Our federation of farm-machinery cooperatives will tender for a folding spraying hexacopter with a 10 litre tank.
Members need it for terraces and wet fields that tractors can't enter and that are now sprayed by knapsack.

1. We will call off 4,000 aircraft a year.
2. It carries 10 litres (10 kg) of water-based spray mix and delivers at least 3 litres a minute, spread across the track.
3. It hovers for ten minutes, fully loaded, on a pack our members already own: 44.4 V, 16 Ah, 25 C, 140 x 200 x 100 mm, 4.2 kg. The pack is changed by hand without opening the liquid system.
4. Take-off mass is at most 30 kg.
5. Full thrust is at least twice the take-off weight, for gusts between terraces.
6. Folded, it fits a van bay of 1,100 x 1,000 mm, 650 mm high. Open, it works inside a 2.5 m circle. One person opens and folds it without tools.
7. It survives landing with a full tank at twice its weight, shared by its feet.
8. It works outdoors in the wet and is hosed down daily. The housing for the flight electronics meets IP65 (IEC 60529).
9. The pilot has a forward view, and lamps are visible from every side at dusk.
10. A motor or nozzle can be replaced in the field with hexagon keys and no soldering. Spares are priced singly.
11. The price aim is 3,200 euros without pack and ground radio. Bids that meet the needs are ranked on price.
12. The maker may count on an ordinary light-engineering works and its suppliers: sheet metal and welding, castings, forgings and pressings, turning and milling, plastics and rubber moulding, composites, wood and foam cutting, printed prototypes, finishing, electronics assembly and catalogue parts.

**Design reasoning**

**What six rotors must lift**

A piece-by-piece estimate comes to 17.5 kg dry with the pack, so 27.5 kg at take-off, or 45 N a rotor in hover. A 640 mm propeller sweeps 0.322 m2, and its ideal hover power is about 340 W. At an overall efficiency of 63%, six take 3,240 W, or 73 A; pump and electronics add 2.5 A. Four fifths of the pack then lasts 10.2 minutes. With 584 mm propellers it would last about 10.2 x 584 / 640 = 9.3, and miss.

A still bigger propeller would save more power. With the same tip gap, one of 792 mm fills the 2.5 m circle. Its outer arm grows to 522 mm, however, and folded in the same way it spreads to over 1,100 mm both ways, too wide for the van. I stay at 640 mm, with the rotors 702 mm from the centre and 62 mm between tips.

Thrust rises with speed squared. From 3,200 rpm in hover to 4,900 rpm it reaches about 106 N, and I size the arms for 117 N.

**Folding into a van bay**

Arms that fold upward would stand about 900 mm high. Folded downward, the nozzle rods would swing in under the tank, to 81 mm from the centre, among pump and hoses. So each arm turns sideways, 112 degrees about a vertical pivot 332 mm out, and parks in a sprung clip on its neighbour. The price is an awkward order: a folded motor stands where the next arm opens, so the arms must be opened together, or each by 40 degrees first.

**Pack over tank, both under the body**

A pack on the canopy would raise the 573 mm height to about 673 mm, over the limit. The tank therefore hangs between the legs, with the pack on a plate above it. The pack slides out to the rear after its straps and plug are undone, and no hose is touched.

**A joint that carries 43 N m and closes by hand**

At the fold, 117 N x 370 mm gives 43 N m. A latch would put that on a small hook and wear loose. Instead, one hinge half has a half-round tongue that cradles the other's sleeve, each carries half of a coarse thread, and a fluted collar screws over both. At the tongue's root 42 N m of it is left, and along its 46 mm the couple is about 920 N. Taken alone, the 2.4 mm thick half-round sees about 32 MPa there; whether wet nylon bears that over many flights is to be tested. The collar seats on an 8 degree cone, whose slope of 0.14 lies below the friction I expect of nylon on nylon, so it should need no detent; a shaking test in the wet must confirm it. No sensor reports an open collar; the pilot must look. A sealed switch at each collar must keep the motors from starting until it is home; its wiring and price are to be worked out.

The price aim decides the material. There are 48,000 hinge halves a year, and milled aluminium would cost machine time on each. Glass-filled nylon comes from the mould with ears, pockets and ridges. The collar's bore and thread are cut afterwards, and the outer half's pivot and rivet holes are drilled.

The outer arm is a 30 x 27 mm carbon tube, bonded and keyed with two stainless rivets. At their holes it sees 37 N m, about 45 MPa.

**Holding the arm roots without trusting nylon**

The inner arm is a flat-sided aluminium extrusion, which can't turn in its socket. At the mouth of its 88 mm cradle, 117 N x 547 mm makes 64 N m, a couple of more than 700 N. Screws that simply squeezed the nylon would lose tension as it creeps. Mine enter steel sleeve nuts 0.3 mm shorter than the stack: they pinch the tube lightly, then bear on steel.

**Motors without gears**

A gearbox would allow a smaller motor, but adds wear and sealing six times over. At 85% motor efficiency direct drive needs 540 W x 0.85 / 335 rad/s = 1.4 N m in hover, close to the 1.5 N m lasting. Full speed takes 2.4 times as much: 3.3 N m, all that the motor has. At 4,900 rpm this is 1.7 kW, within its 2.2 kW. The speed controllers are set to hold the torque there, since the pack's voltage would drive the motors past it.

A bought stator sits on a die-cast mount with two 6900 bearings. The shaft's head and a circlip take the thrust into the lower bearing, and a wave spring preloads both. The motor is open to air and water: channels under the bell draw air past the coils, and the case below has drain holes.

At full speed each blade pulls about 1,450 N (45 g at 123 mm, 513 rad/s). The blades are moulded nylon; the hub and its plate are milled from 7075, and both ends of each steel pivot sleeve are seated in them. How long the blades' nylon eyes hold that pull must be found by spinning them before release.

**Currents and the compass**

Full throttle takes 45 A a motor, 270 A in all, and the pack can give 400 A. A heavy-copper board in the body's central well feeds six plugs. The motors have no fuses of their own, and pulling the pack's plug is the only isolator. Each motor's lead must get a fuse on the board, changed without soldering, to clear a short before it burns; its place among the plugs and its rating, above the 45 A peak so that no gust blows it, are to be worked out. The compass sits in the foot of a front leg, far from these currents.

**Spraying through the downwash**

A separate boom would be one more thing to fold. Four nozzles hang under the front and middle rotors instead, 351 and 702 mm either side of the centre line. Each tip is turned by its arm's angle, so that every fan lies across the track. Rubber mounts let the rods give when knocked. A 5 l/min pump works at up to 3.5 bar; there a 1 mm tip passes about 0.87 l/min (0.785 mm2 x 26.5 m/s x 0.7), so four pass 3.5.

**Legs that also carry the tank**

At twice the weight each leg takes 135 N. Taken alone, an 18 x 15 mm carbon leg sees 19 N m at its socket's mouth, or 66 MPa. A cross bolt holds each leg, since tank and pack hang on them in flight.

**Keeping the hose out of the electronics**

The canopy squeezes a 3 mm foam gasket to 2 mm. Rubber boots seal the arm roots, bungs the arm tubes, O-rings the sleeve nuts, and grommets the leads of pack and compass. A membrane vent gives the barometers outside pressure.

**Tools for 4,000 a year**

Body, leg fittings and hinges are nylon mouldings with draft, and the body's walls meet in rounded inside corners; motor cases are die-cast. The tank is rotationally moulded in HDPE. Blow moulding is quicker, but 30 deep blind pockets for screw inserts are easier to form round loose pins, in a cheaper mould.

**Building it and changing a motor**

Motors are built on the bench. The body receives its board, arm roots and legs, then the outer arms, motors and nozzles. The tank comes complete with pump, plate and pack and is lifted between the legs. Hose tees, deck, canopy and propellers follow.

To change a motor, undo four clamp screws and the screw that sets it upright, draw it off and unplug it. Loose turns of cable in the tube give 90 mm. On a spraying arm a push-in union frees the hose, and two screws release the nozzle with its rod.

**Check against the brief**

- Volume: most repeated pieces are moulded, cast or extruded; output is to be proved in production.
- 10 litres: to be tested by filling.
- 3 l/min across the track: to be tested. The tips pass 3.5 before hose losses, and the wider gap between the inner nozzles needs a pattern test.
- Ten minutes: 10.2 by calculation at 27.5 kg (12.8 Ah / 75.5 A), on an assumed efficiency; to be tested. Hover takes 1.4 N m, close to the motors' lasting 1.5, so motor heat is to be tested with it.
- Pack change: met; the pack slides out aft, 9 mm below the tank plug, with no hose in its way.
- 30 kg: 27.5 kg by estimate, too close to call met; the first aircraft must be weighed, with its fuses and switches.
- Twice the weight in thrust: 2.4 by calculation (6 x 106 N / 270 N); to be tested.
- Van bay: met, about 965 x 860 x 573 mm. The folded blades lie back along the arms and end 370 - 297 = 73 mm short of the fold pivots.
- Open circle: met, 2,044 mm.
- No tools: every lock is worked by hand, but the force that frees a wedged collar is to be tested. The opening order and unsensed collars are weak spots, and a trial must show that one person manages that order.
- Landing: to be tested, clamps and sockets included.
- Wet and IP65: to be tested. The compass lead's slit grommet and the slit bungs in the arm tubes are the doubtful places in the housing, and the open motors must prove their life under daily hosing.
- View and lamps: the view is met by a nose camera. A lamp at each arm's end, 60 degrees apart, faces every side; how well they show at dusk is to be tested.
- Field repair: met for the exchange itself; the prices of spares are not costed, so that part is open.
- 3,200 euros: not costed; aircraft and spares must be priced before the bid. Moulded joints, hand locks and direct drive serve it.

Two safety needs are missed: the model that follows still has unfused motor leads and unwatched collars. I won't release it until both are put right.

design.py (build123d, millimetres) builds the pieces and their assembly, and ends with product, the parts list, where each made piece names the folder of its shop programs. Its other words: bodies: what moves as one, the first standing still; joins: how the copies of a body hold; joints: a tree, each at 0 in the pose drawn; stops: copies that meet at the end of a range; followers: pushed along until they touch; cables: drawn only; order: each copy with the way it comes from, and how far; show: about six seconds of the product at work; slings: cloth or cord fast to two bodies; limbs: a latch, tab or flap that bends as part of its piece; carries: the load of its use; yearly: how many are made in a year; spec: the ratings, loads, sizes and flows of such a product; drives: what moves each axis; tools: tool points with their payload; balances: it walks, flies, swims or balances. Part 1 of 4:

FILE: design.py
"""Folding 10 litre spraying hexacopter, folded for transport. The nose points to -y."""

import math
from functools import cache

from build123d import *


X, Y, Z = Vector(1, 0, 0), Vector(0, 1, 0), Vector(0, 0, 1)
BOTH = (1, -1)
DRAFT, LEAD_IN = 0.7, 0.5
COVE, RIB_COVE, STEP_COVE = 1.5, 1, 0.5  # inside corners of mouldings: between walls, at ribs and bosses, and at low steps

# Skeleton
ARMS = 6
ARM_Z = 484  # arm axes above the floor
ROTOR_R = 702
PIVOT_R, PIVOT_Y = 332, 25  # fold pivot: from the centre, beside the arm's axis
FOLD = 112
OUTER_L = ROTOR_R - PIVOT_R
SPRAY_ARMS = (0, 3, 4, 5)  # the middle and the front pair

# Centre body; heights from the arm axes
FACE_R = 168
NOSE_CORNER, CHEEK_CORNER, SIDE_CORNER, WAIST = -39, 34, 32, (134, 60)
RIM_Z, LIP_H, LEDGE_W, GASKET_W = 24, 3.5, 2.4, 3
CHINE_Z, BOTTOM_Z, CHINE_W = -28, -44, 16
BODY_WALL, FLOOR_T = 3.5, 3
WELL_R = 64
SOCKET_WALL = 3.1
CRADLE_Z, CRADLE_END, CAP_GAP = 6, 155, 0.5
ROOT_HOLE, ROOT_ROOM, ROOT_WALL = 42, 46, 5
ROOT_BOLTS, ROOT_NUT_Z = (92, 138), -23.7
ROOT_NUT_D, ROOT_NUT_L, ROOT_NUT_HEAD, ROOT_NUT_THREAD, ROOT_NUT_TIP = 6, 50, (13, 2), 15, 1  # M4 sleeve nuts
ROOT_PINCH = 0.3  # the screws pinch the hollow tube by this, and then bear on the nuts' ends and not on the nylon
ROOT_BOLT_HOLE, ROOT_SEAT_D, ROOT_BOSS_D, CAP_BOSS_D = 6.4, 13.4, 18, 13
ROOT_O_RING, ROOT_GLAND = 1.5, (8.4, 2.4)  # cord; diameter and depth: the nut's head keeps the ring past the lead-in
GLAND_LEAD, GLAND_ANGLE = 0.9, 20  # ISO 3601-2: the mouth is wider than the free ring
CELL_EDGES, CELL_HALF, RIB_T = (67, 92, 115, 138, 151), 17, 2.2
CHINE_SLOTS, CHINE_SLOT_PITCH = 5, 7
GILLS, GILL_PITCH = 9, 9
CROSS_RIB_R, BAY_RIB_T, WELL_WALL = 111, 3, 3.6
PAD_Z, PAD_X, PAD_HALF = -30, 82, 23  # recess for a leg socket
CABLE_BORE = 26
CANOPY_SCREW_R, CANOPY_BOSS_Z, CANOPY_SEAT_Z = 160, 35.5, 38.5
SEAL_WASHER_T, WASHER_T, ROOT_WASHER_T, POD_GASKET_GAP, POD_FLOOR = 1, 0.8, 1, 1, 2
DECK_Z, DECK_T, DECK_D, DECK_SCREW_R = 27, 2, 168, 76
DECK_SLOT, DECK_SLOT_R, DECK_SLOT_ANGLES = (26, 9), 56, (30, 150, 210, 330)
BOARD_Z, BOARD_T, BOARD_D, BOARD_SCREW_R, BOARD_SCREW_ANGLES = -32, 2.4, 96, 41, (60, 120, 240, 300)
PLUG_R, PLUG_ANGLE, PLUG_PINS = 36, 30, 7.2  # XT60, each between two arms
TERMINAL_AT, TERMINAL_W, TERMINAL_H = (11, -7), 13, 16  # M6, for the battery leads
TERMINAL_PINS, TERMINAL_PITCH, TERMINAL_HOLE = 5, 2.54, 1.6  # a square field
PUMP_PLUG_AT, MODULE_PLUG_AT, SMALL_PINS = (-11, 17), (11, 17), 5  # XT30
GROMMETS, GROMMET_HOLE = [(s * TERMINAL_AT[0], -57) for s in BOTH], 14
TANK_SOCKET_AT, TANK_SOCKET_D = (0, 58), 16  # M12 socket with an M16 x 1.5 neck
BREATHER_AT, BREATHER_D, COMPASS_HOLE_D = (-50, 29), 10, 7
POD_Z, POD_SCREWS, POD_LEAD_D, STATUS_Z, STATUS_STEM = 3, (15, -7), 8, 8, 10

# Canopy; rows are y, height on the centre line (and the spine's half width)
CANOPY_WALL, SKIRT_Z, SKIRT_LEAN, GASKET_T = 2, 26, 3, 3
BRIM = ((-180, 36.5), (-90, 44.5), (0, 47), (90, 44.5), (180, 36.5))
BROW = ((-180, 33), (-150, 50), (-120, 63), (-80, 74), (-30, 80), (40, 80))
HAUNCH = ((-70, 70), (-20, 72), (30, 71), (80, 64), (130, 52), (180, 35))
SPINE = ((-180, 31, 44), (-150, 52, 49), (-120, 69, 53), (-80, 82, 57), (-30, 89, 59), (20, 89, 59), (70, 81, 57), (120, 64, 52), (180, 33, 42))
BRIM_FALL, BROW_FALL, HAUNCH_FALL, SPINE_FALL = 0.0002, 0.0016, 0.0013, 0.0012  # drop for each square of x
STEP_Z, STEP_LEAN, STEP_BLEND = 36, 30, 4
CANOPY_COVE = CANOPY_WALL / 2
GATE_Z, GATE_PAD_W, GATE_PAD_H, GATE_RAMP = 29, 26, 3, 20  # the gate lies on a flat of the tail's skirt, clear of the gasket
BROW_PLAN = ((70, -190), (111, -150), (131, -22), (45, 50))
FLANK_PLAN = ((132, -50), (124, 44), (70, 72))
HAUNCH_PLAN = ((112, 10), (90, 132), (48, 186))

# Arm
INNER_H, INNER_W, INNER_WALL = 38, 33, 1.4  # flat-sided extrusion
INNER_RIB_W, INNER_RIB_T = 6, 4  # four ribs inside it take the screws
BUNG_L, BUNG_FLANGE = 10, (31, 1)
POWER_LEAD_D, SIGNAL_LEAD_D, BATTERY_LEAD_D, POWER_LEADS, SIGNAL_LEAD = 3.6, 2, 8.5, ((6, 3), (-6, 3)), (0, -6)  # in the tubes, as y and z
INNER_FROM, INNER_TO = WELL_R + 3, PIVOT_R + 3
FIT = 0.1  # play a side in moulded seats
RING_D, RING_FROM, RING_TO, RING_LIP, RING_RIBS = 52, 170, 185, 3, 40
RING_NECK_D, RING_BORE, BOOT_SQUEEZE, BOOT_BEAD, SEAL_T = 48, 44, 0.3, 0.7, 3
SEAT_GRIP = 38  # a deeper seat widens toward its mouth
SLEEVE_FROM, SLEEVE_WALL = -68, 3  # hinge sizes run from the pivot, outward
SLEEVE_SCREWS, SIDE_SCREWS, PLUG_X = (-55, -25), (-54, -29), -40
EAR_IN, EAR_OUT, EAR_BACK, FLANGE_X = 21, 28, -22, 7
GAP_FLOOR = 11.5  # the rooms between the ears end so far from the axis
KNUCKLE_R, KNUCKLE_HALF = 5.2, 20.8
BUSH_D, BUSH_FLANGE_D, BUSH_FLANGE_T = 8, 10, 1
TUBE_D, TUBE_WALL, TUBE_FROM, TUBE_SHORT = 30, 1.5, 10.5, 42
OUTER_SLEEVE_D, OUTER_SLEEVE_TO, COLLAR_STOP = 36, 63, 11
RIVET_X, RIVET_WAYS, RIVET_D, RIVET_HOLE, RIVET_HEAD, RIVET_SUNK = 57, (-Z, Y), 3.2, 3.3, 6.7, 0.35  # they key the bonded tube
CONE_FROM, TONGUE_TO, CONE_ANGLE = 46, 53, 8  # the collar's cone draws the tongue onto the sleeve, and locks itself
THREAD_ROOT, THREAD_DEPTH, THREAD_PITCH, THREAD_CREST, THREAD_FIRST, THREAD_TURNS = 41, 1.5, 6, 1.2, 14, 4
THREAD_PLAY = 0.25
COLLAR_D, COLLAR_L, COLLAR_BARREL, COLLAR_NECK_D, COLLAR_NECK_L, COLLAR_FLUTES = 50, 60, 42, 37, 8, 28
COLLAR_THREAD_L, COLLAR_RELIEF, COLLAR_TAKE_UP = 24, 9, 1.7
COLLAR_TURNS = 8.25  # from locked to where it is parked
CLIP_Y, CLIP_T, CLIP_PRONG, CLIP_BARB, PRONG_ROOT = -34, 11, 3, 2, 38
CLIP_CELL_PITCH, CLIP_STOP_X, CLIP_STOP_T = 9.2, (3.5, 10.5), 2.6
HOSE_D, HOSE_CLIP_W, HOSE_CLIP_WALL = 8, 6, 2
INNER_HOSE_CLIP_R, OUTER_HOSE_CLIP_X = 239, 157

# Drive; from the rotor's axis, x outward
MOTOR_D, CASE_WALL = 72, 2.5
MOUNT_H, COVER_H, FIN_H, FIN_T, FIN_PITCH = 9.5, 13, 5, 2, 5
CLAMP_TO, CLAMP_D, CLAMP_SCREWS, CLAMP_Y, CLAMP_EAR, CLAMP_GAP = -83, 36, (-56, -76), 21, 6, 0.5
CLAMP_GAP_TO, CLAMP_FIN_HALF, CLOCK_X, CLOCK_Z, CLOCK_HOLE = -20, 13, -66, -21, 4.1  # a screw under the clamp enters the tube and sets the rotor upright
DRAINS, DRAIN_D = ((2.5, 27), (2.5, -27), (22.5, 0)), 2.5
NOSE_X, NOSE_HALF, NOSE_BROW, NOSE_SLOPE, LENS_W, LENS_H = 47, 23, 2.5, 32, 36, 9
NOSE_SCREW = (24, 16)
POST_D, POST_TOP, POST_BORE = 27, 30, 19
BEARING_D, BEARING_BORE, BEARING_W, LOWER_BEARING_Z = 22, 10, 6, 9  # 6900
BEARING_SEAT = BEARING_D - 0.02  # N7, tight up to 110 C
STATOR_D, STATOR_H, STATOR_Z = 62, 15, 14
PHASE_HOLE, PHASE_HOLE_D, PHASE_LEAD_D = (-12, 22), 8, 2.4
ROTOR_RING_Z, ROTOR_RING_BORE, BELL_Z, BELL_UNDER, BELL_TOP = 11.5, 68, 31, 32.5, 37
FAN_CHANNELS, FAN_CHANNEL_W, FAN_FROM = 12, 8, 21  # under the bell; they draw air up through the coils
BOSS_D, BOSS_TOP = 26, 43
PRELOAD_D, PRELOAD_ROOM_D, PRELOAD_FITTED = 13.6, 14, 2.5
CUP_D, CUP_BORE, CUP_FLOOR, CUP_FOOT_D, CUP_FOOT_H, CUP_GAP = 16, 10.2, 1, 13, 0.4, 0.3  # the gap is all that the rotor can sink
SHAFT_END, SHAFT_HEAD_D, SHAFT_HEAD_H, CIRCLIP_GROOVE, CIRCLIP_T = 5.5, 13, 2, 9.6, 1  # DIN 471
HUB_R, HUB_LOBE_R, HUB_WAIST_R, HUB_T, HUB_GAP, HUB_SCREW_R, HUB_POST_D = 14, 10, 6, 4, 10, 9.5, 6
HUB_PLATE_T, HUB_PLATE_HOLE, HUB_RECESS, HUB_RECESS_W, HUB_RECESS_FROM = 4.2, 8, 1.2, 11, 17
BLADE_PIVOT, BLADE_EYE_R, BLADE_ROOT_T, BLADE_PAD_T, BLADE_PAD_TO, BLADE_TOE = 23, 11, 8.3, 5.8, 31, 1.5
PIN_D, PIN_SEAT, PIN_THREAD, PIN_BOSS_D, PIN_BOSS_H = 8, 1.5, 5, 11, 5  # a sleeve seated in hub and plate; it carries 1450 N at full speed
BLADE_WASHER_D, BLADE_WASHER_T, DISC_T = 16, 0.5, 0.4  # DIN 2093 C 16
DISC_FITTED = HUB_GAP - BLADE_ROOT_T - 2 * BLADE_WASHER_T
HUB_TOP = BOSS_TOP + HUB_T
BLADE_Z = HUB_TOP + DISC_FITTED + BLADE_WASHER_T + BLADE_ROOT_T / 2
HUB_PLATE_Z = HUB_TOP + HUB_GAP
# from the pivot: leading and trailing edge in plan, their heights, thickness; the edges run straight from the widest place to the tip
BLADE_WIDEST, BLADE_TIP = (76, 12, -42, 5, -13, 4.3), (290, 8.5, -12, 2.5, 0, 1.8)
BLADE_ROWS = ((12, 10, -10, 0, 0, 5.5), (25, 11, -17, 0.7, -3.8, 5.6), (41, 12, -30, 3, -9.2, 5.6), (58, 12, -41, 4.8, -13, 4.7),
              *(tuple(a + (b - a) * i / 8 for a, b in zip(BLADE_WIDEST, BLADE_TIP)) for i in range(9)), (297, 6, -9, 2.2, 0.4, 1.6))

# Spray drop; heights from the arm axes
ROD_D, ROD_WALL, ROD_TOP, ROD_END = 18, 1, -30, -186
ROD_MOUNT_D, ROD_MOUNT_END, ROD_SCREW_Y, ROD_FLANGE_T = 22, -76, 16, 4
ROD_SLEEVE_D, ROD_SLEEVE_LIP = 5, 0.6
ROD_SLOT_Z, ROD_SLOT = -87.5, (18, 9)
TAIL_Z, TAIL_LEAN, TAIL_BEND, UNION_FROM, UNION_L = -95, 48, 20, 24, 38
VALVE_Z, NOZZLE_CAP_Z, NOZZLE_TIP_Z = -203, -222, -251
ROD_NOTCH = 6  # wide and deep, in each end of the rod; it clocks the rod in its mount and the nozzle on the rod
TIP_FLATS, TIP_SEAT = 11, (-18, -24)  # the tip's hexagon in the cap, by which each fan is set across the track
ROD_PAD_D, ROD_PAD_Z = 9, -35

# Landing gear
LEG_D, LEG_WALL, LEG_Y, SPLAY = 18, 1.5, 65, 20
SKID_X, SKID_L, SKID_WALL, FOAM_D, FOAM_FROM, END_PLUG_H = 263, 520, 1.5, 36, 85, 8
FITTING_D, SLIT = 24, 1.2
TEE_HALF, TEE_H, TEE_GAP, TEE_SCREWS = 19, 36, 0.3, ((13.5, 30), (14.5, 14))
SOCKET_L, SOCKET_FLOOR, SOCKET_FLANGE, SOCKET_SCREWS = 44, 7, (18, 21, 4), (13, 16.5)
PINCH_OUT, PINCH_HEAD, PINCH_NUT, SOCKET_PINCH, BRACKET_PINCH = 14.5, 4.8, 7.5, (25, 37), (-10, 10)
SOCKET_SLIT_FROM, SOCKET_THROAT = 18, LEG_D - 2 * LEG_WALL
LEG_BOLT, LEG_BOLT_HALF, HOSE_TEE_UP = 20, 12.6, 408  # tank and battery hang on the legs' cross bolts
LEG_BOLT_IN, LEG_NOTCH = 2, (4.1, 10)  # the bolt is off centre, so that a leg fits one way only, with the notch in its foot outward
COMPASS_LEG, COMPASS_FROM, COMPASS, COMPASS_CORNER = 1, 45, (10, 6, 22), 3  # in the foot of a front leg, far from the heavy currents
COMPASS_SOCKET, COMPASS_PLUG, COMPASS_LEAD_D, HOLDER_WALL = (5, 4), (6.5, 24), 2.4, 2  # M5, four pins
BRACKET_Z, BRACKET_L, BRACKET_LUG_W, BRACKET_FOOT_T, BRACKET_SCREW, BRACKET_HOLE_D = 251, 34, 20, 4, (-25, 16), 5
SKID_Z = FOAM_D / 2
LEG_WAY = Vector(math.sin(math.radians(SPLAY)), 0, -math.cos(math.radians(SPLAY)))  # down the leg
LEG_OUT = Vector(-LEG_WAY.Z, 0, LEG_WAY.X)
LEG_L = (ARM_Z + PAD_Z - SKID_Z) / -LEG_WAY.Z - SOCKET_FLOOR - LEG_D / 2

# Tank; heights from its side ledges. Its form is a faceted core, rounded all over.
LEDGE_Z, TANK_WALL, TANK_ROUND = 232, 3, 8
WAIST_Z, BILGE_Z, TRAY_Z, SHOULDER_Z, KEEL_Z, KEEL_SLOPE = -8, -38, 48, 68, -84, 6
TANK_WAIST = ((119, -148), (159, -92), (159, 92), (120, 144), (68, 166))
TANK_BILGE = ((106, -134), (153, -84), (153, 84), (112, 134), (62, 154))
TANK_KEEL = ((36, -126), (48, -100), (48, 100), (40, 108))
TANK_BACK = (((104, -138), (127, -88), (127, 88), (106, 134), (62, 156)), ((94, -134), (100, -110), (100, 110), (60, 130)))  # foot, top
FRONT_SHOULDER = (((66, -150), (122, -112), (137, -92), (137, -32), (66, -6)), ((94, -102), (107, -96), (107, -56), (94, -52)))
REAR_SHOULDER = (((66, 6), (137, 32), (137, 92), (114, 124), (66, 136)), ((94, 52), (107, 56), (105, 92), (94, 99)))
TANK_NOSE = ((116, -158, WAIST_Z), (122, -112, -20), (92, -137, 60), (40, -138, -58))
NECK_Y, NECK_Z, NECK_LEAN, NECK_D, NECK_H, NECK_BORE = -258, 118, 12, 109, 30, 101
NECK_HOLE, NECK_WELD = 105, 0.08  # the hole in the tank, and the spigot's interference in it
NECK_THREAD_Z, NECK_TURNS, NECK_RUN_OUT, NECK_PLAY, CAP_LEAD_IN, CAP_THREAD_L, CAP_RELIEF = -18, 2, 30, 0.35, 3, 13, 9
OUTLET_Y, OUTLET_D, OUTLET_H, OUTLET_BORE, OUTLET_FLARE = -96, 42, 10, 20, 25
OUTLET_HOLE, OUTLET_BOSS_D, OUTLET_BOSS_H = 26, 36, 7
CAP_D, CAP_SKIRT, CAP_WALL, CAP_SEAT, CAP_BOSS_H = 122, 20, 3, 2.4, 5
CAP_SCALLOPS, CAP_SCALLOP_D, CAP_SCALLOP_DEPTH, CAP_EDGE = 9, 120, 1.8, 2.5
CAP_SPOKES, CAP_SPOKE_W, CAP_PANEL, CAP_PANEL_DEPTH = 3, 22, (44, 100), 1  # sunk panels between the spokes: inner and outer diameter
CAP_STUD_D, CAP_SPIGOT_D, CAP_BEAD, VENT_D = 14, 29, 0.15, 8
NECK_RING_D, NECK_RING_H, NECK_SLOT, TETHER_W, TETHER_T, TETHER_Y, TETHER_SCREW_Z = 118, 8, (36, 3), 14, 2, -67, -26
TETHER_BOW, TETHER_BEND, TETHER_EYE_D = ((-86, -3), (-80, 24), (-48, 24)), 14, 24  # as y and z; slack enough to lift the cap clear
INSERT_D, INSERT_L, INSERT_TIP_R, INSERT_HEAD, INSERT_THREAD, SHOULDER_INSERT = 7, 9.5, 2.5, 2, 10, (100, 78)
STERN_INSERT_X, STERN_INSERT_ROWS = 38, (36, 8, -24, -56)  # spare, in the rear faces
PLATE, PLATE_Y, PLATE_T, PLATE_SCREWS = (160, 236), -6, 2, (45, 110)
PLATE_SPACER = 5  # on the inserts' heads, so that the straps run freely under the plate
PLATE_LOUVRES, LOUVRE, LOUVRE_PITCH, LOUVRE_X, LOUVRE_ANGLE = 10, (52, 5), 16, 34, 35
BATTERY, STRAP_W, STRAP_T, STRAP_Y = (140, 200, 100), 25, 2, 55
BATTERY_PAD, BATTERY_PAD_X, STRAP_SLOT_PITCH = (8, 180, 3), 56, 8
PUMP_Y, PUMP_SCREWS, PUMP_DROP, METER_Y, METER_SCREW_X = 66, (32, 29), 29, -16, 22
PLATE_SCREW_SLOT, FOOT_SLOT, FOOT_T = (9, 5), (7.5, 5), 3  # they point to the middle of their pattern, as the tank shrinks and swells
PORT_DROP, PORT_D, BIG_HOSE_D = 17, 10, 12  # the pump's outlet and the meter's inlet lie in one line
SUCTION_RUNS, SUCTION_BEND = (50, 30), (-74, -42, -35)  # straight from each spigot to a corner, and the corner between them


def tan(angle):
    return math.tan(math.radians(angle))


def polar(r, angle, z=0):
    return Vector(r * math.cos(math.radians(angle)), r * math.sin(math.radians(angle)), z)


def spread(count, pitch):
    return [(i - (count - 1) / 2) * pitch for i in range(count)]


def leg_x(z):
    return SKID_X - (z - SKID_Z) * tan(SPLAY)


def peg(at, way, d, length, draft=0):
    """A pin, boss or hole that narrows along its way."""
    plane = Plane(at, z_dir=way)
    return Solid.make_cone(d / 2, d / 2 - length * tan(draft), length, plane) if draft else Solid.make_cylinder(d / 2, length, plane)


def block(x0, x1, y0, y1, z0, z1):
    return Solid.make_box(abs(x1 - x0), abs(y1 - y0), abs(z1 - z0), Plane((min(x0, x1), min(y0, y1), min(z0, z1))))


def layer(z0, z1):
    return block(-ROTOR_R, ROTOR_R, -ROTOR_R, ROTOR_R, z0, z1)


def rectangle(x0, x1, y0, y1):
    return [(x0, y0), (x1, y0), (x1, y1), (x0, y1)]


def mirrored(half):
    """A whole outline from its +x half, given from -y to +y."""
    return [*half, *((-x, y) for x, y in reversed(half))]


def inset(outline, by):
    points = [Vector(*p) for p in outline]
    hand = math.copysign(1, sum(a.cross(b).Z for a, b in zip(points, points[1:] + points[:1])))
    inward = [Z.cross(b - a).normalized() * hand for a, b in zip(points, points[1:] + points[:1])]
    moved = [p + (inward[i - 1] + inward[i]) * (by / (1 + inward[i - 1].dot(inward[i]))) for i, p in enumerate(points)]
    return [(p.X, p.Y) for p in moved]


def stack(outline, levels, plane=Plane.XY):
    """A faceted solid through (height, inset) levels of one outline."""
    rings = [[plane.from_local_coords((x, y, z)) for x, y in inset(outline, by)] for z, by in levels]
    sides = [(low[i - 1], low[i], high[i], high[i - 1]) for low, high in zip(rings, rings[1:]) for i in range(len(outline))]
    return Solid(Shell([Face(Wire.make_polygon(corners)) for corners in (rings[0], *sides, rings[-1])]))


def drafted(outline, z0, z1, draft=DRAFT, plane=Plane.XY):
    """A prism that narrows from z0 to z1."""
    return stack(outline, [(z0, 0), (z1, abs(z1 - z0) * tan(draft))], plane)


def sharp_edges(body, inside=False):
    """The sharp edges of a body: its outside corners, or its inside ones."""
    found, sides = [], {}
    for face in body.faces():
        for edge in face.edges():
            sides.setdefault(edge, []).append((face, edge))
    for (face, edge), (other, _) in (pair for pair in sides.values() if len(pair) == 2):
        middle = edge @ 0.5
        turn = face.normal_at(middle).cross(other.normal_at(middle))
        if turn.length > 0.05 and (turn.dot(edge % 0.5) < 0) == inside:
            found.append(edge)
    return found


def coved(pocket, radius, mouth=Z):
    """A pocket that leaves no sharp inside corner in the plastic. Its mouth, which looks that way."""
    pocket = pocket.solid()
    rim = pocket.faces().sort_by(Axis((0, 0, 0), mouth))[-1].edges()
    return pocket.fillet(radius, [edge for edge in sharp_edges(pocket) if edge not in rim])


def ribbed(d, depth, count, land=0.5):
    """A circle with flutes for the fingers."""
    step = 360 / count
    flank = 0.12 * step
    corners = ((0, d / 2), (land * step - flank, d / 2), (land * step, d / 2 - depth), (step - flank, d / 2 - depth))
    return [tuple(polar(r, i * step + a - corners[1][0] / 2))[:2] for i in range(count) for a, r in corners]


def flat_sided(grow, x0, x1, draft=0):
    """The inner tube's section, grown by so much a side, along x; it narrows from x0 to x1."""
    half, tall = INNER_W / 2 + grow, INNER_H
    return peg((x0, 0, 0), X * (x1 - x0), INNER_H + 2 * grow, abs(x1 - x0), draft) & drafted(rectangle(-half, half, -tall, tall), x0, x1, draft, Plane.YZ)


def turned(profile):
    """A solid of revolution about z, from (radius, height) corners."""
    return Solid.revolve(Face(Wire.make_polygon([(r, 0, z) for r, z in profile])), 360, Axis.Z)


def annulus(outside, bore, z0, z1):
    return turned([(bore / 2, z0), (outside / 2, z0), (outside / 2, z1), (bore / 2, z1)])


def flared(at, d, high, draft=1):
    """An upright boss with a cove round its foot."""
    foot = d / 2 + RIB_COVE + FIT
    boss = turned([(0, -1), (foot, -1), (foot, 0), (d / 2, 0), (d / 2 - high * tan(draft), high), (0, high)])
    return Pos(at) * boss.fillet(RIB_COVE, sharp_edges(boss, inside=True))


def thread_turn(root_r, crest_r, crest_w):
    """One right-hand turn of the collars' and the filler's thread about z, flanks at 30 degrees, starting on +x."""
    foot = crest_w / 2 + (crest_r - root_r) * tan(30)
    section = Face(Wire.make_polygon([(root_r, 0, -foot), (crest_r, 0, -crest_w / 2), (crest_r, 0, crest_w / 2), (root_r, 0, foot)]))
    return Solid.sweep(section, Wire([Edge.make_helix(THREAD_PITCH, THREAD_PITCH, root_r)]), is_frenet=True)


SIDE = Plane((0, 0, 0), x_dir=X, z_dir=-Y)  # sketches in x and z
ROUND = [Rot(0, 0, 360 / ARMS * k) for k in range(ARMS)]
QUARTERS = [(sx, sy) for sx in BOTH for sy in BOTH]


# ---------------------------------------------------------------- centre body

def rim_outline():
    nose, cheek = (Vector(FACE_R, t).rotate(Axis.Z, -60) for t in (NOSE_CORNER, CHEEK_CORNER))
    front = [(nose.X, nose.Y), (cheek.X, cheek.Y), (WAIST[0], -WAIST[1]), (FACE_R, -SIDE_CORNER)]
    return mirrored([*front, *((x, -y) for x, y in reversed(front))])


RIM = rim_outline()
NOSE_Y = -RIM[0][1]
CHINE_IN = (RIM_Z - CHINE_Z) * tan(DRAFT)
LEG_TOP_X = leg_x(ARM_Z + PAD_Z)
LEG_SCREWS = [(sx * (LEG_TOP_X + a * SOCKET_SCREWS[0]), sy * LEG_Y + b * SOCKET_SCREWS[1]) for sx, sy in QUARTERS for a, b in QUARTERS]
COMPASS_HOLE = (LEG_TOP_X - 1.3, -LEG_Y - 2.2, PAD_Z)  # over the hollow of a front leg
FLOOR_HOLES = [*(((x, y, BOTTOM_Z), GROMMET_HOLE) for x, y in GROMMETS), ((*TANK_SOCKET_AT, BOTTOM_Z), TANK_SOCKET_D + 0.2), ((*BREATHER_AT, BOTTOM_Z), BREATHER_D), (COMPASS_HOLE, COMPASS_HOLE_D)]


def wall_y(z):
    """The outside of the nose and tail walls at a height."""
    return NOSE_Y - (RIM_Z - z) * tan(DRAFT)


def body_skin(by=0, chine=CHINE_W):
    return stack(RIM, [(BOTTOM_Z + by, CHINE_IN + chine + 0.4 * by), (CHINE_Z + 0.4 * by, CHINE_IN + by), (RIM_Z, by)])


def leg_recesses(grow, radius):
    return [coved(drafted(rectangle(sx * (PAD_X - grow), sx * 190, sy * LEG_Y - PAD_HALF - grow, sy * LEG_Y + PAD_HALF + grow), BOTTOM_Z - 1, PAD_Z + grow, 2), radius, -Z) for sx, sy in QUARTERS]


def socket_saddle():
    """The walls of an arm socket's lower half, carried down to the floor."""
    half = INNER_W / 2 + FIT + SOCKET_WALL
    return drafted(rectangle(WELL_R + 1, FACE_R + 1, -half - 0.6, half + 0.6), BOTTOM_Z, CRADLE_Z)


def socket_cells():
    """The pockets that core a saddle from below, between ribs and round the bolt bosses."""
    bosses = [peg((x, 0, -9), -Z, ROOT_BOSS_D, 37, DRAFT) for x in ROOT_BOLTS]
    cradle, seal_room = (peg((WELL_R, 0, 0), X, d, FACE_R) for d in (INNER_H + 2 * SOCKET_WALL, ROOT_ROOM + 5))
    cells = [drafted(rectangle(a + RIB_T / 2, b - RIB_T / 2, s * RIB_T / 2, s * CELL_HALF), BOTTOM_Z - 1, -10).cut(cradle, *bosses) for a, b in zip(CELL_EDGES, CELL_EDGES[1:]) for s in BOTH]
    slots = [drafted(rectangle(CELL_EDGES[-1] + RIB_T / 2, FACE_R - 4, y - 2.5, y + 2.5), BOTTOM_Z - 1, -10).cut(seal_room) for y in spread(CHINE_SLOTS, CHINE_SLOT_PITCH)]
    return [coved(pocket, RIB_COVE, -Z) for pocket in cells + slots]


def nut_seat():
    """The room for a sleeve nut's head, the O-ring's gland behind its rounded lead-in, and the bolt hole. The seat is at z = 0."""
    gland, length = ROOT_GLAND[0] / 2, ROOT_GLAND[1]
    deep, seat, hole = ROOT_NUT_Z - BOTTOM_Z + 1, ROOT_SEAT_D / 2, ROOT_BOLT_HOLE / 2
    room = turned([(0, -deep), (seat + deep * tan(DRAFT), -deep), (seat, 0), (gland + GLAND_LEAD * tan(GLAND_ANGLE), 0), (gland, GLAND_LEAD), (gland, length), (hole, length), (hole, 10), (0, 10)])
    return room.fillet(0.2, sorted(sharp_edges(room, inside=True), key=lambda edge: edge.center().Z)[:2])


def body_rooms():
    """The bays between saddles and ribs, the room over them, and the well."""
    floor = BOTTOM_Z + FLOOR_T
    well = [tuple(polar(WELL_R / math.cos(math.radians(30)), 30 + 60 * i))[:2] for i in range(6)]
    well_wall, half = drafted(inset(well, -WELL_WALL), floor - 1, DECK_Z), BAY_RIB_T / 2
    hollow = stack(RIM, [(floor, CHINE_IN + CHINE_W + 1.5), (CHINE_Z, CHINE_IN + BODY_WALL), (RIM_Z + LIP_H + 1, BODY_WALL)])
    room = hollow.cut(*(place * drafted(rectangle(FACE_R - ROOT_WALL - 0.8, FACE_R + 5, -45, 45), BOTTOM_Z, RIM_Z + 1) for place in ROUND))  # the wall is thicker round the arms
    ribs = [place * Rot(0, 0, 30) * drafted(plan, floor - 1, CRADLE_Z) for k, place in enumerate(ROUND)
            for plan in (rectangle(CROSS_RIB_R - half, CROSS_RIB_R + half, -50, 50), rectangle(WELL_R + 11, CROSS_RIB_R if k % 3 == 1 else FACE_R, -half, half))]
    bays = (room & layer(floor - 1, CRADLE_Z)).cut(well_wall, *ribs, *leg_recesses(FLOOR_T, FLOOR_T), *(place * socket_saddle() for place in ROUND))
    loft = (room & layer(CRADLE_Z, RIM_Z)).solid()
    loft = loft.fillet(COVE, [edge for edge in sharp_edges(loft) if abs((edge % 0.5).Z) > 0.5]).fuse(hollow & layer(RIM_Z, RIM_Z + LIP_H + 1))
    loft = loft.fillet(RIB_COVE, [edge for edge in sharp_edges(loft) if abs(edge.center().Z - RIM_Z) < FIT])
    return [*(coved(bay, COVE) for bay in bays.solids()), loft.cut(well_wall), coved(drafted(well, DECK_Z + 1, floor), COVE)]


def trough(d, half, x0, x1, side=1):
    """A round-bottomed channel along x that opens toward +z (or -z), between drafted walls and ends."""
    far = 30
    lean = (far + d / 2) * tan(DRAFT)
    walls = drafted(rectangle(x0 - lean, x1 + lean, -half - lean, half + lean), side * far, -side * (d / 2 + 1))
    return walls & peg((x0 - 2, 0, 0), X, d, x1 - x0 + 4).fuse(block(x0 - 2, x1 + 2, -d, d, -side * d / 20, side * far))


def socket_troughs():
    """The tube's cradle, the room for the root seal's bead, and the notch for the leads."""
    return [trough(INNER_H, INNER_W / 2, INNER_FROM, CRADLE_END + 1), coved(trough(ROOT_ROOM, ROOT_ROOM / 2 - 0.5, CRADLE_END + 0.3, FACE_R - ROOT_WALL - 0.7), RIB_COVE),
            trough(CABLE_BORE, CABLE_BORE / 2 - 0.4, WELL_R - 2, INNER_FROM + 1)]


def wall_holes():
    """Drilled in the nose for the camera pod and in the tail for the status lamp: mouth, way, diameter."""
    return [*(((s * POD_SCREWS[0], -wall_y(POD_SCREWS[1]), POD_SCREWS[1]), Y, 3.4) for s in BOTH), ((0, -wall_y(POD_Z), POD_Z), Y, POD_LEAD_D), ((0, wall_y(STATUS_Z), STATUS_Z), -Y, STATUS_STEM)]


@cache
def moulded_body():
    floor = BOTTOM_Z + FLOOR_T
    cells, seat, chine = socket_cells(), nut_seat(), body_skin(0.2, CHINE_W - 7)
    gills = [drafted(rectangle(x - 1.6, x + 1.6, s * (NOSE_Y - 20), s * (NOSE_Y - 1.5)), CHINE_Z, BOTTOM_Z + 1, 2) & chine for x in spread(GILLS, GILL_PITCH) for s in BOTH]
    with BuildPart() as body:
        add(body_skin())
        add(drafted(inset(RIM, LEDGE_W), RIM_Z, RIM_Z + LIP_H, 2))  # the lip that centres the canopy
        fillet([edge for edge in sharp_edges(body.part, inside=True) if abs(edge.center().Z - RIM_Z) < FIT], STEP_COVE)
        add(gills)
        add(leg_recesses(0, COVE), mode=Mode.SUBTRACT)
        add(body_rooms(), mode=Mode.SUBTRACT)
        add([*(flared((x, y, PAD_Z + FLOOR_T), 9.4, 11) for x, y in LEG_SCREWS), *(flared(polar(BOARD_SCREW_R, a, floor), 7.5, BOARD_Z - floor) for a in BOARD_SCREW_ANGLES)])
        for channel in socket_troughs():
            add([place * channel for place in ROUND], mode=Mode.SUBTRACT)
        holes = [*(peg(polar(BOARD_SCREW_R, a, BOARD_Z), -Z, 2.4, 9) for a in BOARD_SCREW_ANGLES), *(peg((x, y, PAD_Z), Z, 3.2, 11.5) for x, y in LEG_SCREWS), *(peg(at, Z, d, FLOOR_T) for at, d in FLOOR_HOLES)]
        add([*holes, *(place * Pos(x, 0, ROOT_NUT_Z) * seat for place in ROUND for x in ROOT_BOLTS)], mode=Mode.SUBTRACT)
        add([place * cell for place in ROUND for cell in cells], mode=Mode.SUBTRACT)
    return body.part


def make_centre_body():
    with BuildPart() as body:
        add(moulded_body())
        add([peg(Vector(at) - way, way, d, BODY_WALL + 3) for at, way, d in wall_holes()], mode=Mode.SUBTRACT)
        add([place * peg((FACE_R + 1, 0, 0), -X, ROOT_HOLE, ROOT_WALL + 3) for place in ROUND], mode=Mode.SUBTRACT)
    return body.part


CAP_FOOT, ROOT_SEAT_Z = CRADLE_Z + CAP_GAP, ROOT_NUT_Z + ROOT_NUT_L + ROOT_PINCH
CAP_CELLS = (INNER_FROM + 2, ROOT_BOLTS[0], 107, 123, ROOT_BOLTS[1], CRADLE_END - 1)


def cap_trough():
    return trough(INNER_H, INNER_W / 2, WELL_R, FACE_R + 5, -1)


def make_socket_cap():
    """The upper half of an arm socket."""
    half = INNER_W / 2 + FIT + SOCKET_WALL
    bosses = [*((x, CAP_BOSS_D, ROOT_SEAT_Z) for x in ROOT_BOLTS), (DECK_SCREW_R, 8, DECK_Z)]
    with BuildPart() as cells:
        add([drafted(rectangle(a + RIB_T / 2, b - RIB_T / 2, s * RIB_T / 2, s * (half - RIB_T - 0.3)), RIM_Z, CAP_FOOT + 3, 1) for a, b in zip(CAP_CELLS, CAP_CELLS[1:]) for s in BOTH])
        add(peg((WELL_R, 0, 0), X, INNER_H + 2 * SOCKET_WALL - 1, FACE_R), mode=Mode.SUBTRACT)
    with BuildPart() as cap:
        add(drafted(rectangle(CAP_CELLS[0] - RIB_T / 2, CRADLE_END, -half, half), CAP_FOOT, RIM_Z - 0.2))
        add(cells.part, mode=Mode.SUBTRACT)
        add([peg((x, 0, 15), Z, d, top - 15, 1) for x, d, top in bosses])
        add([peg((CANOPY_SCREW_R, 0, RIM_Z + CAP_GAP), Z, 8.4, CANOPY_BOSS_Z - RIM_Z - CAP_GAP, DRAFT), drafted(rectangle(CRADLE_END - 9, CRADLE_END - 0.4, -2, 2), 20, CANOPY_BOSS_Z - 2),
             drafted(rectangle(CRADLE_END - 2, CANOPY_SCREW_R - 2.5, -1.8, 1.8), RIM_Z + CAP_GAP, CANOPY_BOSS_Z - 2)])
        add(cap_trough(), mode=Mode.SUBTRACT)
        add([peg((x, 0, 15), Z, ROOT_BOLT_HOLE, RIM_Z) for x in ROOT_BOLTS], mode=Mode.SUBTRACT)
        add([peg((DECK_SCREW_R, 0, DECK_Z), -Z, 2.4, 6.5), peg((CANOPY_SCREW_R, 0, CANOPY_BOSS_Z), -Z, 4, 7)], mode=Mode.SUBTRACT)  # the second for an M3 insert
    return cap.part


def arch(y, crown, half, fall, lean=0):
    """A cross section of the canopy: an arc on two walls."""
    edge = crown - fall * half**2
    foot = half + (edge + 30) * tan(lean)
    top = Edge.make_three_point_arc((-half, y, edge), (0, y, crown), (half, y, edge))
    corners = [(half, y, edge), (foot, y, -30), (-foot, y, -30), (-half, y, edge)]
    return Wire([top, *(Edge.make_line(a, b) for a, b in zip(corners, corners[1:]))])


@cache
def canopy_skin(wall=0):
    """Brim, brow, haunches and spine; with a wall, the room under them."""
    def dome(rows, fall, half):
        return Solid.make_loft([arch(y, z - 1.1 * wall, half, fall) for y, z in rows])

    def step(plan):
        return stack(mirrored(plan), [(STEP_Z + z, 1.15 * wall + z * tan(STEP_LEAN)) for z in (-30, 50)])

    def blended(body):
        """With the creases along both sides of its crown rounded."""
        crown = body.faces().filter_by(lambda face: face.normal_at().Z > 0.7).sort_by(Axis.Z)[-1]
        return body.solid().fillet(STEP_BLEND - wall, [edge for edge in crown.edges() if abs(edge.center().X) > 20])

    skirt = drafted(inset(RIM, wall - wall * tan(SKIRT_LEAN)), SKIRT_Z - wall, 100, SKIRT_LEAN)

    def within_skirt(body):
        """With the corners that it makes with the skirt rounded."""
        body = (body & skirt).solid()
        return body.fillet(CANOPY_COVE, [edge for edge in sharp_edges(body) if edge.center().Z > SKIRT_Z and skirt.shell().distance_to(edge @ 0.5) < 0.001])

    panels = [dome(BRIM, BRIM_FALL, 180), blended(dome(BROW, BROW_FALL, 150) & step(BROW_PLAN)), blended(dome(HAUNCH, HAUNCH_FALL, 150) & step(FLANK_PLAN).fuse(step(HAUNCH_PLAN))),
              blended(Solid.make_loft([arch(y, z - 1.1 * wall, half - 0.7 * wall, SPINE_FALL, STEP_LEAN) for y, z, half in SPINE]))]
    with BuildPart() as skin:
        for panel in panels:
            add(within_skirt(panel) if wall else panel)
        if not wall:
            add(skirt, mode=Mode.INTERSECT)
            fillet([edge for edge in sharp_edges(skin.part, inside=True) if abs((edge % 0.5).Z) < 0.9 and edge.length > 3], CANOPY_COVE)  # the valleys between the panels
    return skin.part


def gate_step(top):
    """The step by which the canopy's parting climbs from the skirt's edge to the gate."""
    return drafted(rectangle(-GATE_PAD_W / 2, GATE_PAD_W / 2, NOSE_Y - CANOPY_WALL - 1, 2 * NOSE_Y), SKIRT_Z, top, GATE_RAMP)


def make_canopy():
    room = canopy_skin(CANOPY_WALL)
    with BuildPart() as canopy:
        add(canopy_skin())
        add([drafted(rectangle(-GATE_PAD_W, GATE_PAD_W, NOSE_Y - 1, NOSE_Y + FIT), GATE_Z, GATE_Z + s * GATE_PAD_H, 1) & gate_step(GATE_Z + GATE_PAD_H) for s in BOTH])
        add(room, mode=Mode.SUBTRACT)
        add([place * peg((CANOPY_SCREW_R, 0, CANOPY_SEAT_Z + 15), -Z, 10, CANOPY_SEAT_Z + 15 - CANOPY_BOSS_Z, 1) & canopy_skin(0.8) for place in ROUND])
        add([place * hole for place in ROUND for hole in (peg((CANOPY_SCREW_R, 0, CANOPY_SEAT_Z + 15), -Z, 6.7, 15, 1), peg((CANOPY_SCREW_R, 0, CANOPY_SEAT_Z), -Z, 3.4, 6))], mode=Mode.SUBTRACT)
    return canopy.part


def make_canopy_gasket():
    with BuildPart() as gasket:
        with BuildSketch():
            Polygon(*inset(RIM, LEDGE_W - GASKET_W), align=None)
            Polygon(*inset(RIM, LEDGE_W), align=None, mode=Mode.SUBTRACT)
        extrude(amount=GASKET_T)
    return gasket.part


def make_deck():
    with BuildPart() as deck:
        with BuildSketch():
            Circle(DECK_D / 2)
            with PolarLocations(DECK_SCREW_R, ARMS):
                Circle(1.7, mode=Mode.SUBTRACT)
            with Locations([Rot(0, 0, a) * Pos(DECK_SLOT_R, 0) for a in DECK_SLOT_ANGLES]):
                SlotOverall(*DECK_SLOT, rotation=90, mode=Mode.SUBTRACT)  # for the signal leads
        extrude(amount=DECK_T)
    return deck.part


def make_distribution_board():
    with BuildPart() as board:
        with BuildSketch():
            Circle(BOARD_D / 2)
            with Locations([polar(BOARD_SCREW_R, a) for a in BOARD_SCREW_ANGLES]):
                Circle(1.6, mode=Mode.SUBTRACT)
            with Locations([place * Pos(polar(PLUG_R + s * PLUG_PINS / 2, PLUG_ANGLE)) for place in ROUND for s in BOTH]):
                Circle(2.25, mode=Mode.SUBTRACT)
            with Locations([(s * TERMINAL_AT[0], TERMINAL_AT[1]) for s in BOTH]), GridLocations(TERMINAL_PITCH, TERMINAL_PITCH, TERMINAL_PINS, TERMINAL_PINS):
                Circle(TERMINAL_HOLE / 2, mode=Mode.SUBTRACT)
        extrude(amount=BOARD_T)
    return board.part


# ---------------------------------------------------------------- arms

def inner_tube_holes():
    """Mouth, way, tapped."""
    sleeve = [((PIVOT_R + x, 0, s * INNER_H / 2), Z * -s, True) for x in SLEEVE_SCREWS for s in BOTH]
    sides = [((PIVOT_R + x, s * INNER_W / 2, 0), Y * -s, True) for x in SIDE_SCREWS for s in BOTH]
    bolts = [((x, 0, s * INNER_H / 2), Z * -s, False) for x in ROOT_BOLTS for s in BOTH]
    return [(Vector(at) - X * INNER_FROM, way, tapped) for at, way, tapped in sleeve + sides + bolts]


def inner_tube_bore():
    with BuildSketch() as bore:
        Circle(INNER_H / 2 - INNER_WALL)
        Rectangle(INNER_W - 2 * INNER_WALL, INNER_H, mode=Mode.INTERSECT)
        with Locations([Rot(0, 0, 90 * i) * Pos((INNER_H if i % 2 else INNER_W) / 2, 0) for i in range(4)]):
            Rectangle(2 * INNER_RIB_T, INNER_RIB_W, mode=Mode.SUBTRACT)
        fillet(bore.vertices(), 0.9)
    return bore.sketch


def make_inner_tube():
    bore = inner_tube_bore()
    with BuildPart() as tube:
        with BuildSketch(Plane.YZ) as section:
            Circle(INNER_H / 2)
            Rectangle(INNER_W, INNER_H + 1, mode=Mode.INTERSECT)
            add(bore, mode=Mode.SUBTRACT)
        extrude(section.sketch, amount=INNER_TO - INNER_FROM)
        add([peg(at - way, way, 3 if tapped else ROOT_BOLT_HOLE, INNER_RIB_T + 2) for at, way, tapped in inner_tube_holes()], mode=Mode.SUBTRACT)
    return tube.part


def make_cable_bung():
    """It shuts the tube's outer end, and the hinge traps its flange. The knife cuts by which the leads are laid in are not drawn"""
    bore = inner_tube_bore()
    with BuildPart() as bung:
        with BuildSketch():
            offset(bore, 0.4)
        extrude(amount=-BUNG_L)
        chamfer(bung.edges().group_by(Axis.Z)[0], 0.8)
        add(peg((0, 0, 0), Z, *BUNG_FLANGE))
        add([peg((x, y, -BUNG_L), Z, d, 2 * BUNG_L) for (x, y), d in (*((at, POWER_LEAD_D) for at in POWER_LEADS), (SIGNAL_LEAD, SIGNAL_LEAD_D))], mode=Mode.SUBTRACT)
    return bung.part


def make_root_ring():
    """Pressed over the root seal until its neck meets the wall. The face of its head is at z = 0."""
    length, neck = RING_TO - RING_FROM, RING_FROM - FACE_R
    with BuildPart() as ring:
        add(drafted(ribbed(RING_D, 0.8, RING_RIBS), 0, length - 2))
        add(turned([(0, length - 2), (RING_D / 2 - 1.2, length - 2), (RING_D / 2 - 2.5, length), (0, length)]))
        add(peg((0, 0, 0), -Z, RING_NECK_D, neck, 1))
        add([peg((0, 0, -neck), Z, RING_BORE, neck + length - RING_LIP, 0.55), peg((0, 0, -neck), Z, RING_BORE + 1, 2, 20)], mode=Mode.SUBTRACT)
        add(peg((0, 0, 0), Z, INNER_H + 0.6, length), mode=Mode.SUBTRACT)
    return ring.part


BOOT_FROM, BOOT_TO = -ROOT_WALL - 4.5, RING_TO - RING_LIP - FACE_R

def make_root_seal():
    """A boot round the tube: its bead snaps behind the wall, and the root ring squeezes its head. The wall's face is at z = 0."""
    waist, head, bead = ROOT_HOLE / 2 + BOOT_SQUEEZE, RING_BORE / 2 + BOOT_SQUEEZE, ROOT_HOLE / 2 + BOOT_BEAD
    with BuildSketch() as hole:
        Circle(INNER_H / 2)
        Rectangle(INNER_H + 1, INNER_W - 0.8, mode=Mode.INTERSECT)
    with BuildPart() as seal:
        add(turned([(0, BOOT_FROM), (waist - 0.8, BOOT_FROM), (bead, BOOT_FROM + 2.5), (bead, -ROOT_WALL - 1), (waist, -ROOT_WALL - 0.6), (waist, 0), (head, 0), (head, BOOT_TO - 2), (head - 1, BOOT_TO), (0, BOOT_TO)]))
        extrude(hole.sketch, amount=BOOT_TO, both=True, mode=Mode.SUBTRACT)
    return seal.part


@cache
def thread_band(side):
    """One hinge half's share of the thread, on that side of y = 0."""
    root = THREAD_ROOT / 2
    ridge = thread_turn(root - 0.4, root + THREAD_DEPTH, THREAD_CREST)
    with BuildPart() as band:
        add(turned([(0, FLANGE_X + 1), (root, FLANGE_X + 1), (root, CONE_FROM), (root - (TONGUE_TO - CONE_FROM) * tan(CONE_ANGLE), TONGUE_TO), (0, TONGUE_TO)]).rotate(Axis.Y, 90).rotate(Axis.X, 45))
        start = Plane((THREAD_FIRST, 0, 0), x_dir=Y * -side, z_dir=X).location * Pos(0, 0, -THREAD_PITCH / 2 * (side > 0))
        add([start * Pos(0, 0, THREAD_PITCH * i) * ridge for i in range(THREAD_TURNS)])
        add(block(0, TONGUE_TO + 1, 0, side * 30, -30, 30), mode=Mode.INTERSECT)
    return band.part


EAR_PLAN = [(FLANGE_X - 0.5, CLIP_Y - 4), (FLANGE_X, 0), (FLANGE_X - 0.4, PIVOT_Y + 4), (3, PIVOT_Y + 7.5), (EAR_BACK + 3.3, PIVOT_Y + 7.5), (EAR_BACK + 0.3, PIVOT_Y + 4),
            (EAR_BACK, 14), (-FLANGE_X, 0), (0.5 - FLANGE_X, CLIP_Y - 4), (-3, CLIP_Y - 7), (3, CLIP_Y - 7)]
EAR_POCKETS = (((-19, 29.5), (-19, 25), (-7, 25.5), (-7, 29.5)), ((-19, 23), (-19, 15), (-6.5, 21.5), (-6.5, 23.5)), ((-16, 13.5), (-11, 8.5), (-3.8, 19), (-5.5, 20)),
               ((-9, 7), (-4, 2.5), (0, 18), (-2.2, 18)), ((-1.5, 2), (4, 2), (4, 18), (1.8, 18)), ((-4, -1), (-4, -13), (4, -13), (4, -1)), ((-4, -15), (-4, -28), (4, -28), (4, -15)))


def sleeve_screw_seats():
    """Where the heads bear, and the way out."""
    top, side = INNER_H / 2 + FIT + SLEEVE_WALL + 0.9, INNER_W / 2 + FIT + SLEEVE_WALL + 0.9
    return [*((Vector(x, 0, s * top), Z * s) for x in SLEEVE_SCREWS for s in BOTH), *((Vector(x, s * side, 0), Y * s) for x in SIDE_SCREWS for s in BOTH)]


def sleeve_seat():
    floor = INNER_TO - PIVOT_R
    lead = floor - SEAT_GRIP - SLEEVE_FROM + 1
    return [flat_sided(FIT, floor - SEAT_GRIP, floor), flat_sided(FIT + 0.02 + lead * tan(0.55), SLEEVE_FROM - 1, floor - SEAT_GRIP, 0.55), peg((0, 0, 0), X, CABLE_BORE, FLANGE_X + 1, 2),
            peg((floor, 0, 0), X, BUNG_FLANGE[0] + 0.4, BUNG_FLANGE[1], 2)]


def clip_stops():
    """Three ribs; the parking clip lies against their tips where the next arm can enter it."""
    near, far = CLIP_STOP_X
    flank = Vector(0, CLIP_Y) + polar(CLIP_T / 2 + 0.02, CLIP_ANGLE + 90)
    tip = [(x, flank.Y + (x - flank.X) * tan(CLIP_ANGLE)) for x in (far - 0.3, near + 2)]
    plan = [(near, -14), (far, -14), *tip, (near + 0.3, tip[1][1] + 3)]
    ribs = [drafted(rectangle(0, far + 1, z - CLIP_STOP_T / 2, z + CLIP_STOP_T / 2), 14, 40, DRAFT, SIDE) for z in spread(3, CLIP_CELL_PITCH)]
    return [rib & drafted(plan, -EAR_IN, EAR_IN, 0) for rib in ribs]


def ear_gaps(sleeve):
    """The rooms between the ears. Their draft closes them on the knuckle, and on the clip, just inside each pivot."""
    def gap(pivot, *steps):  # each from x, to x, down to y
        side, mouth = math.copysign(1, pivot), 44
        half = KNUCKLE_HALF + (mouth - abs(pivot) + 2.5) * tan(DRAFT)
        rooms = Part() + [drafted(rectangle(a, b, -half, half), -side * mouth, -side * floor, DRAFT, SIDE) for a, b, floor in steps]
        return coved(rooms - sleeve, RIB_COVE, Y * side)

    return [gap(PIVOT_Y, (-11, 3, GAP_FLOOR), (-11, 10, INNER_W / 2 + FIT + SLEEVE_WALL)), gap(PIVOT_Y, (EAR_BACK + 2.7, -13.5, 14.5), (-16.5, -13.5, GAP_FLOOR)),
            gap(CLIP_Y, (-4, 3.5, GAP_FLOOR), (-10, 10, 26))]


def make_inner_hinge():
    sleeve, upper = flat_sided(FIT + SLEEVE_WALL, SLEEVE_FROM, FLANGE_X - 1), layer(0, EAR_OUT)
    with BuildPart() as bossed:
        add(sleeve)
        add(flat_sided(FIT + SLEEVE_WALL + 0.7, SLEEVE_FROM, SLEEVE_FROM + 2.5))
        add([peg(at - out * 3, out, 7.5, 3) for at, out in sleeve_screw_seats()])
        add([peg((PLUG_X, 0, s * (INNER_H / 2 + 1.5)), Z * s, 13, 3, 3) for s in BOTH])  # blind plugs for an antenna lead
        fillet(sharp_edges(bossed.part, inside=True), STEP_COVE)
    with BuildPart() as hinge:
        add([drafted(EAR_PLAN, 0, EAR_OUT), bossed.part & upper])
        fillet([edge for edge in sharp_edges(hinge.part, inside=True) if edge.center().X > EAR_BACK - 1], COVE)
        add(Rot(0, 90, 0) * flared((0, 0, FLANGE_X - 0.4), THREAD_ROOT, 1.4, 0) & block(0, 20, 0, -30, 0, 30))  # the tongue's root
        add([coved(drafted(pocket, EAR_OUT + 0.1, EAR_IN + 2, 2), RIB_COVE) for pocket in EAR_POCKETS], mode=Mode.SUBTRACT)
        mirror(about=Plane.XY)
        add(ear_gaps(sleeve), mode=Mode.SUBTRACT)
        add(thread_band(-1))
        add(clip_stops())
        add(peg((FLANGE_X, 0, 0), X, OUTER_SLEEVE_D + 2 * FIT, TONGUE_TO), mode=Mode.SUBTRACT)  # the tongue cradles the outer sleeve
        for seat in sleeve_seat():
            add(seat, mode=Mode.SUBTRACT)
        add([peg(at, -out, 3.3, 5.5) for at, out in sleeve_screw_seats()], mode=Mode.SUBTRACT)
        add([peg((0, y, -EAR_OUT), Z, d, 2 * EAR_OUT) for y, d in ((PIVOT_Y, BUSH_D), (CLIP_Y, 4.2))], mode=Mode.SUBTRACT)
    return hinge.part


def tube_seat():
    lead = OUTER_SLEEVE_TO + 1 - TUBE_FROM - SEAT_GRIP
    return [peg((TUBE_FROM, 0, 0), X, TUBE_D + 2 * FIT, SEAT_GRIP), peg((OUTER_SLEEVE_TO + 1, 0, 0), -X, TUBE_D + 2 * FIT + 0.04 + 2 * lead * tan(1), lead, 1), peg((TUBE_FROM + 1, 0, 0), -X, CABLE_BORE, 6, 2)]


@cache
def moulded_outer_hinge():
    face = FLANGE_X + 0.3
    with BuildPart() as hinge:
        add(peg((face - 0.1, 0, 0), X, OUTER_SLEEVE_D, OUTER_SLEEVE_TO - face + 0.1))
        add(thread_band(1))
        cheek = [(face, 0.3), (COLLAR_STOP + 0.2, 0.3), (COLLAR_STOP + 0.2, PIVOT_Y + 1), (8, PIVOT_Y + 3), (2, PIVOT_Y + 3), (2, PIVOT_Y - 1.5), (face, PIVOT_Y - 1.5)]
        levels = [(0, 0), (KNUCKLE_HALF - LEAD_IN, KNUCKLE_HALF * tan(DRAFT)), (KNUCKLE_HALF, KNUCKLE_HALF * tan(DRAFT) + LEAD_IN)]
        add([stack(cheek, [(s * z, by) for z, by in levels]) for s in BOTH])
        add([Pos(0, PIVOT_Y, 0) * turned([(0, 0), *((KNUCKLE_R - by, s * z) for z, by in levels), (0, s * KNUCKLE_HALF)]) for s in BOTH])
        add([drafted(rectangle(face - 2, face + 0.4, -20, 20), s * 25, 0) for s in BOTH], mode=Mode.SUBTRACT)
        add(tube_seat(), mode=Mode.SUBTRACT)
        add([peg((0, PIVOT_Y, s * KNUCKLE_HALF), Z * -s, 4.8, KNUCKLE_HALF, DRAFT) for s in BOTH], mode=Mode.SUBTRACT)
    return hinge.part


def rivet_seats():
    """Where the heads lie, sunk under the collar's way, and the way out."""
    return [(X * RIVET_X + out * (OUTER_SLEEVE_D / 2 - RIVET_SUNK), out) for out in RIVET_WAYS]


def make_outer_hinge():
    with BuildPart() as hinge:
        add(moulded_outer_hinge())
        add(peg((0, PIVOT_Y, -KNUCKLE_HALF), Z, 5.1, 2 * KNUCKLE_HALF), mode=Mode.SUBTRACT)
        for at, out in rivet_seats():
            add([peg(at, -out, RIVET_HOLE, 5), peg(at + out * RIVET_SUNK, -out, RIVET_HEAD + 2 * RIVET_SUNK * tan(60), 2, 60)], mode=Mode.SUBTRACT)
    return hinge.part


COLLAR_BORE = THREAD_ROOT + 2 * THREAD_PLAY
COLLAR_GROOVE_D = COLLAR_BORE + 2 * THREAD_DEPTH
COLLAR_RELIEF_D = COLLAR_GROOVE_D + 0.3
COLLAR_GROOVE_W = THREAD_CREST + 0.4
COLLAR_LOCKED = COLLAR_STOP + COLLAR_TAKE_UP  # it seats on the cone, with its mouth still clear of the cheek
COLLAR_CONE = [(d, CONE_FROM - COLLAR_LOCKED + (THREAD_ROOT - d) / 2 / tan(CONE_ANGLE)) for d in (COLLAR_BORE, OUTER_SLEEVE_D + 0.8)]  # diameter and depth of each end


def moulded_collar(bore=COLLAR_BORE, draft=0):
    neck = COLLAR_L - COLLAR_NECK_L
    with BuildPart() as collar:
        add(drafted(ribbed(COLLAR_D, 0.7, COLLAR_FLUTES, 0.6), 0, COLLAR_BARREL, 0.55))
        add(turned([(0, COLLAR_BARREL), (COLLAR_D / 2 - 1.3, COLLAR_BARREL), (COLLAR_NECK_D / 2 + 1.5, neck), (0, neck)]))
        add(drafted(ribbed(COLLAR_NECK_D + 2, 0.5, COLLAR_FLUTES), neck, COLLAR_L))
        (_, foot), (end_d, end) = COLLAR_CONE
        add(turned([(0, 0), (bore / 2, 0), (bore / 2 - foot * tan(draft), foot), (end_d / 2, end), (OUTER_SLEEVE_D / 2 + 0.25, neck + 0.5), (TUBE_D / 2 + 0.4, neck + 0.5), (TUBE_D / 2 + 0.3, COLLAR_L), (0, COLLAR_L)]), mode=Mode.SUBTRACT)
    return collar.part


def make_lock_collar():
    """Its mouth is at z = 0."""
    groove = thread_turn(COLLAR_BORE / 2 - 0.4, COLLAR_GROOVE_D / 2, COLLAR_GROOVE_W)
    first = THREAD_FIRST - COLLAR_LOCKED - THREAD_PITCH
    with BuildPart() as collar:
        add(moulded_collar())
        add(peg((0, 0, COLLAR_THREAD_L), Z, COLLAR_RELIEF_D, COLLAR_RELIEF).rotate(Axis.Z, 45), mode=Mode.SUBTRACT)
        add([Pos(0, 0, first + THREAD_PITCH * i) * groove for i in range(5)], mode=Mode.SUBTRACT)
        add((Pos(0, 0, first + THREAD_PITCH * 5) * groove).split(Plane.XY.offset(COLLAR_THREAD_L + 1), Keep.BOTTOM), mode=Mode.SUBTRACT)
    return collar.part


def folded(k):
    """The outer arm's frame, at the pivot's station on its axis."""
    return ROUND[k] * Pos(PIVOT_R, PIVOT_Y, ARM_Z) * Rot(0, 0, FOLD) * Pos(0, -PIVOT_Y, 0)


CLIP_REACH = (folded(-1).inverse() * Pos(PIVOT_R, CLIP_Y, ARM_Z)).position.Y  # from its pivot to the parked tube
CLIP_ANGLE = FOLD - 60 - 90
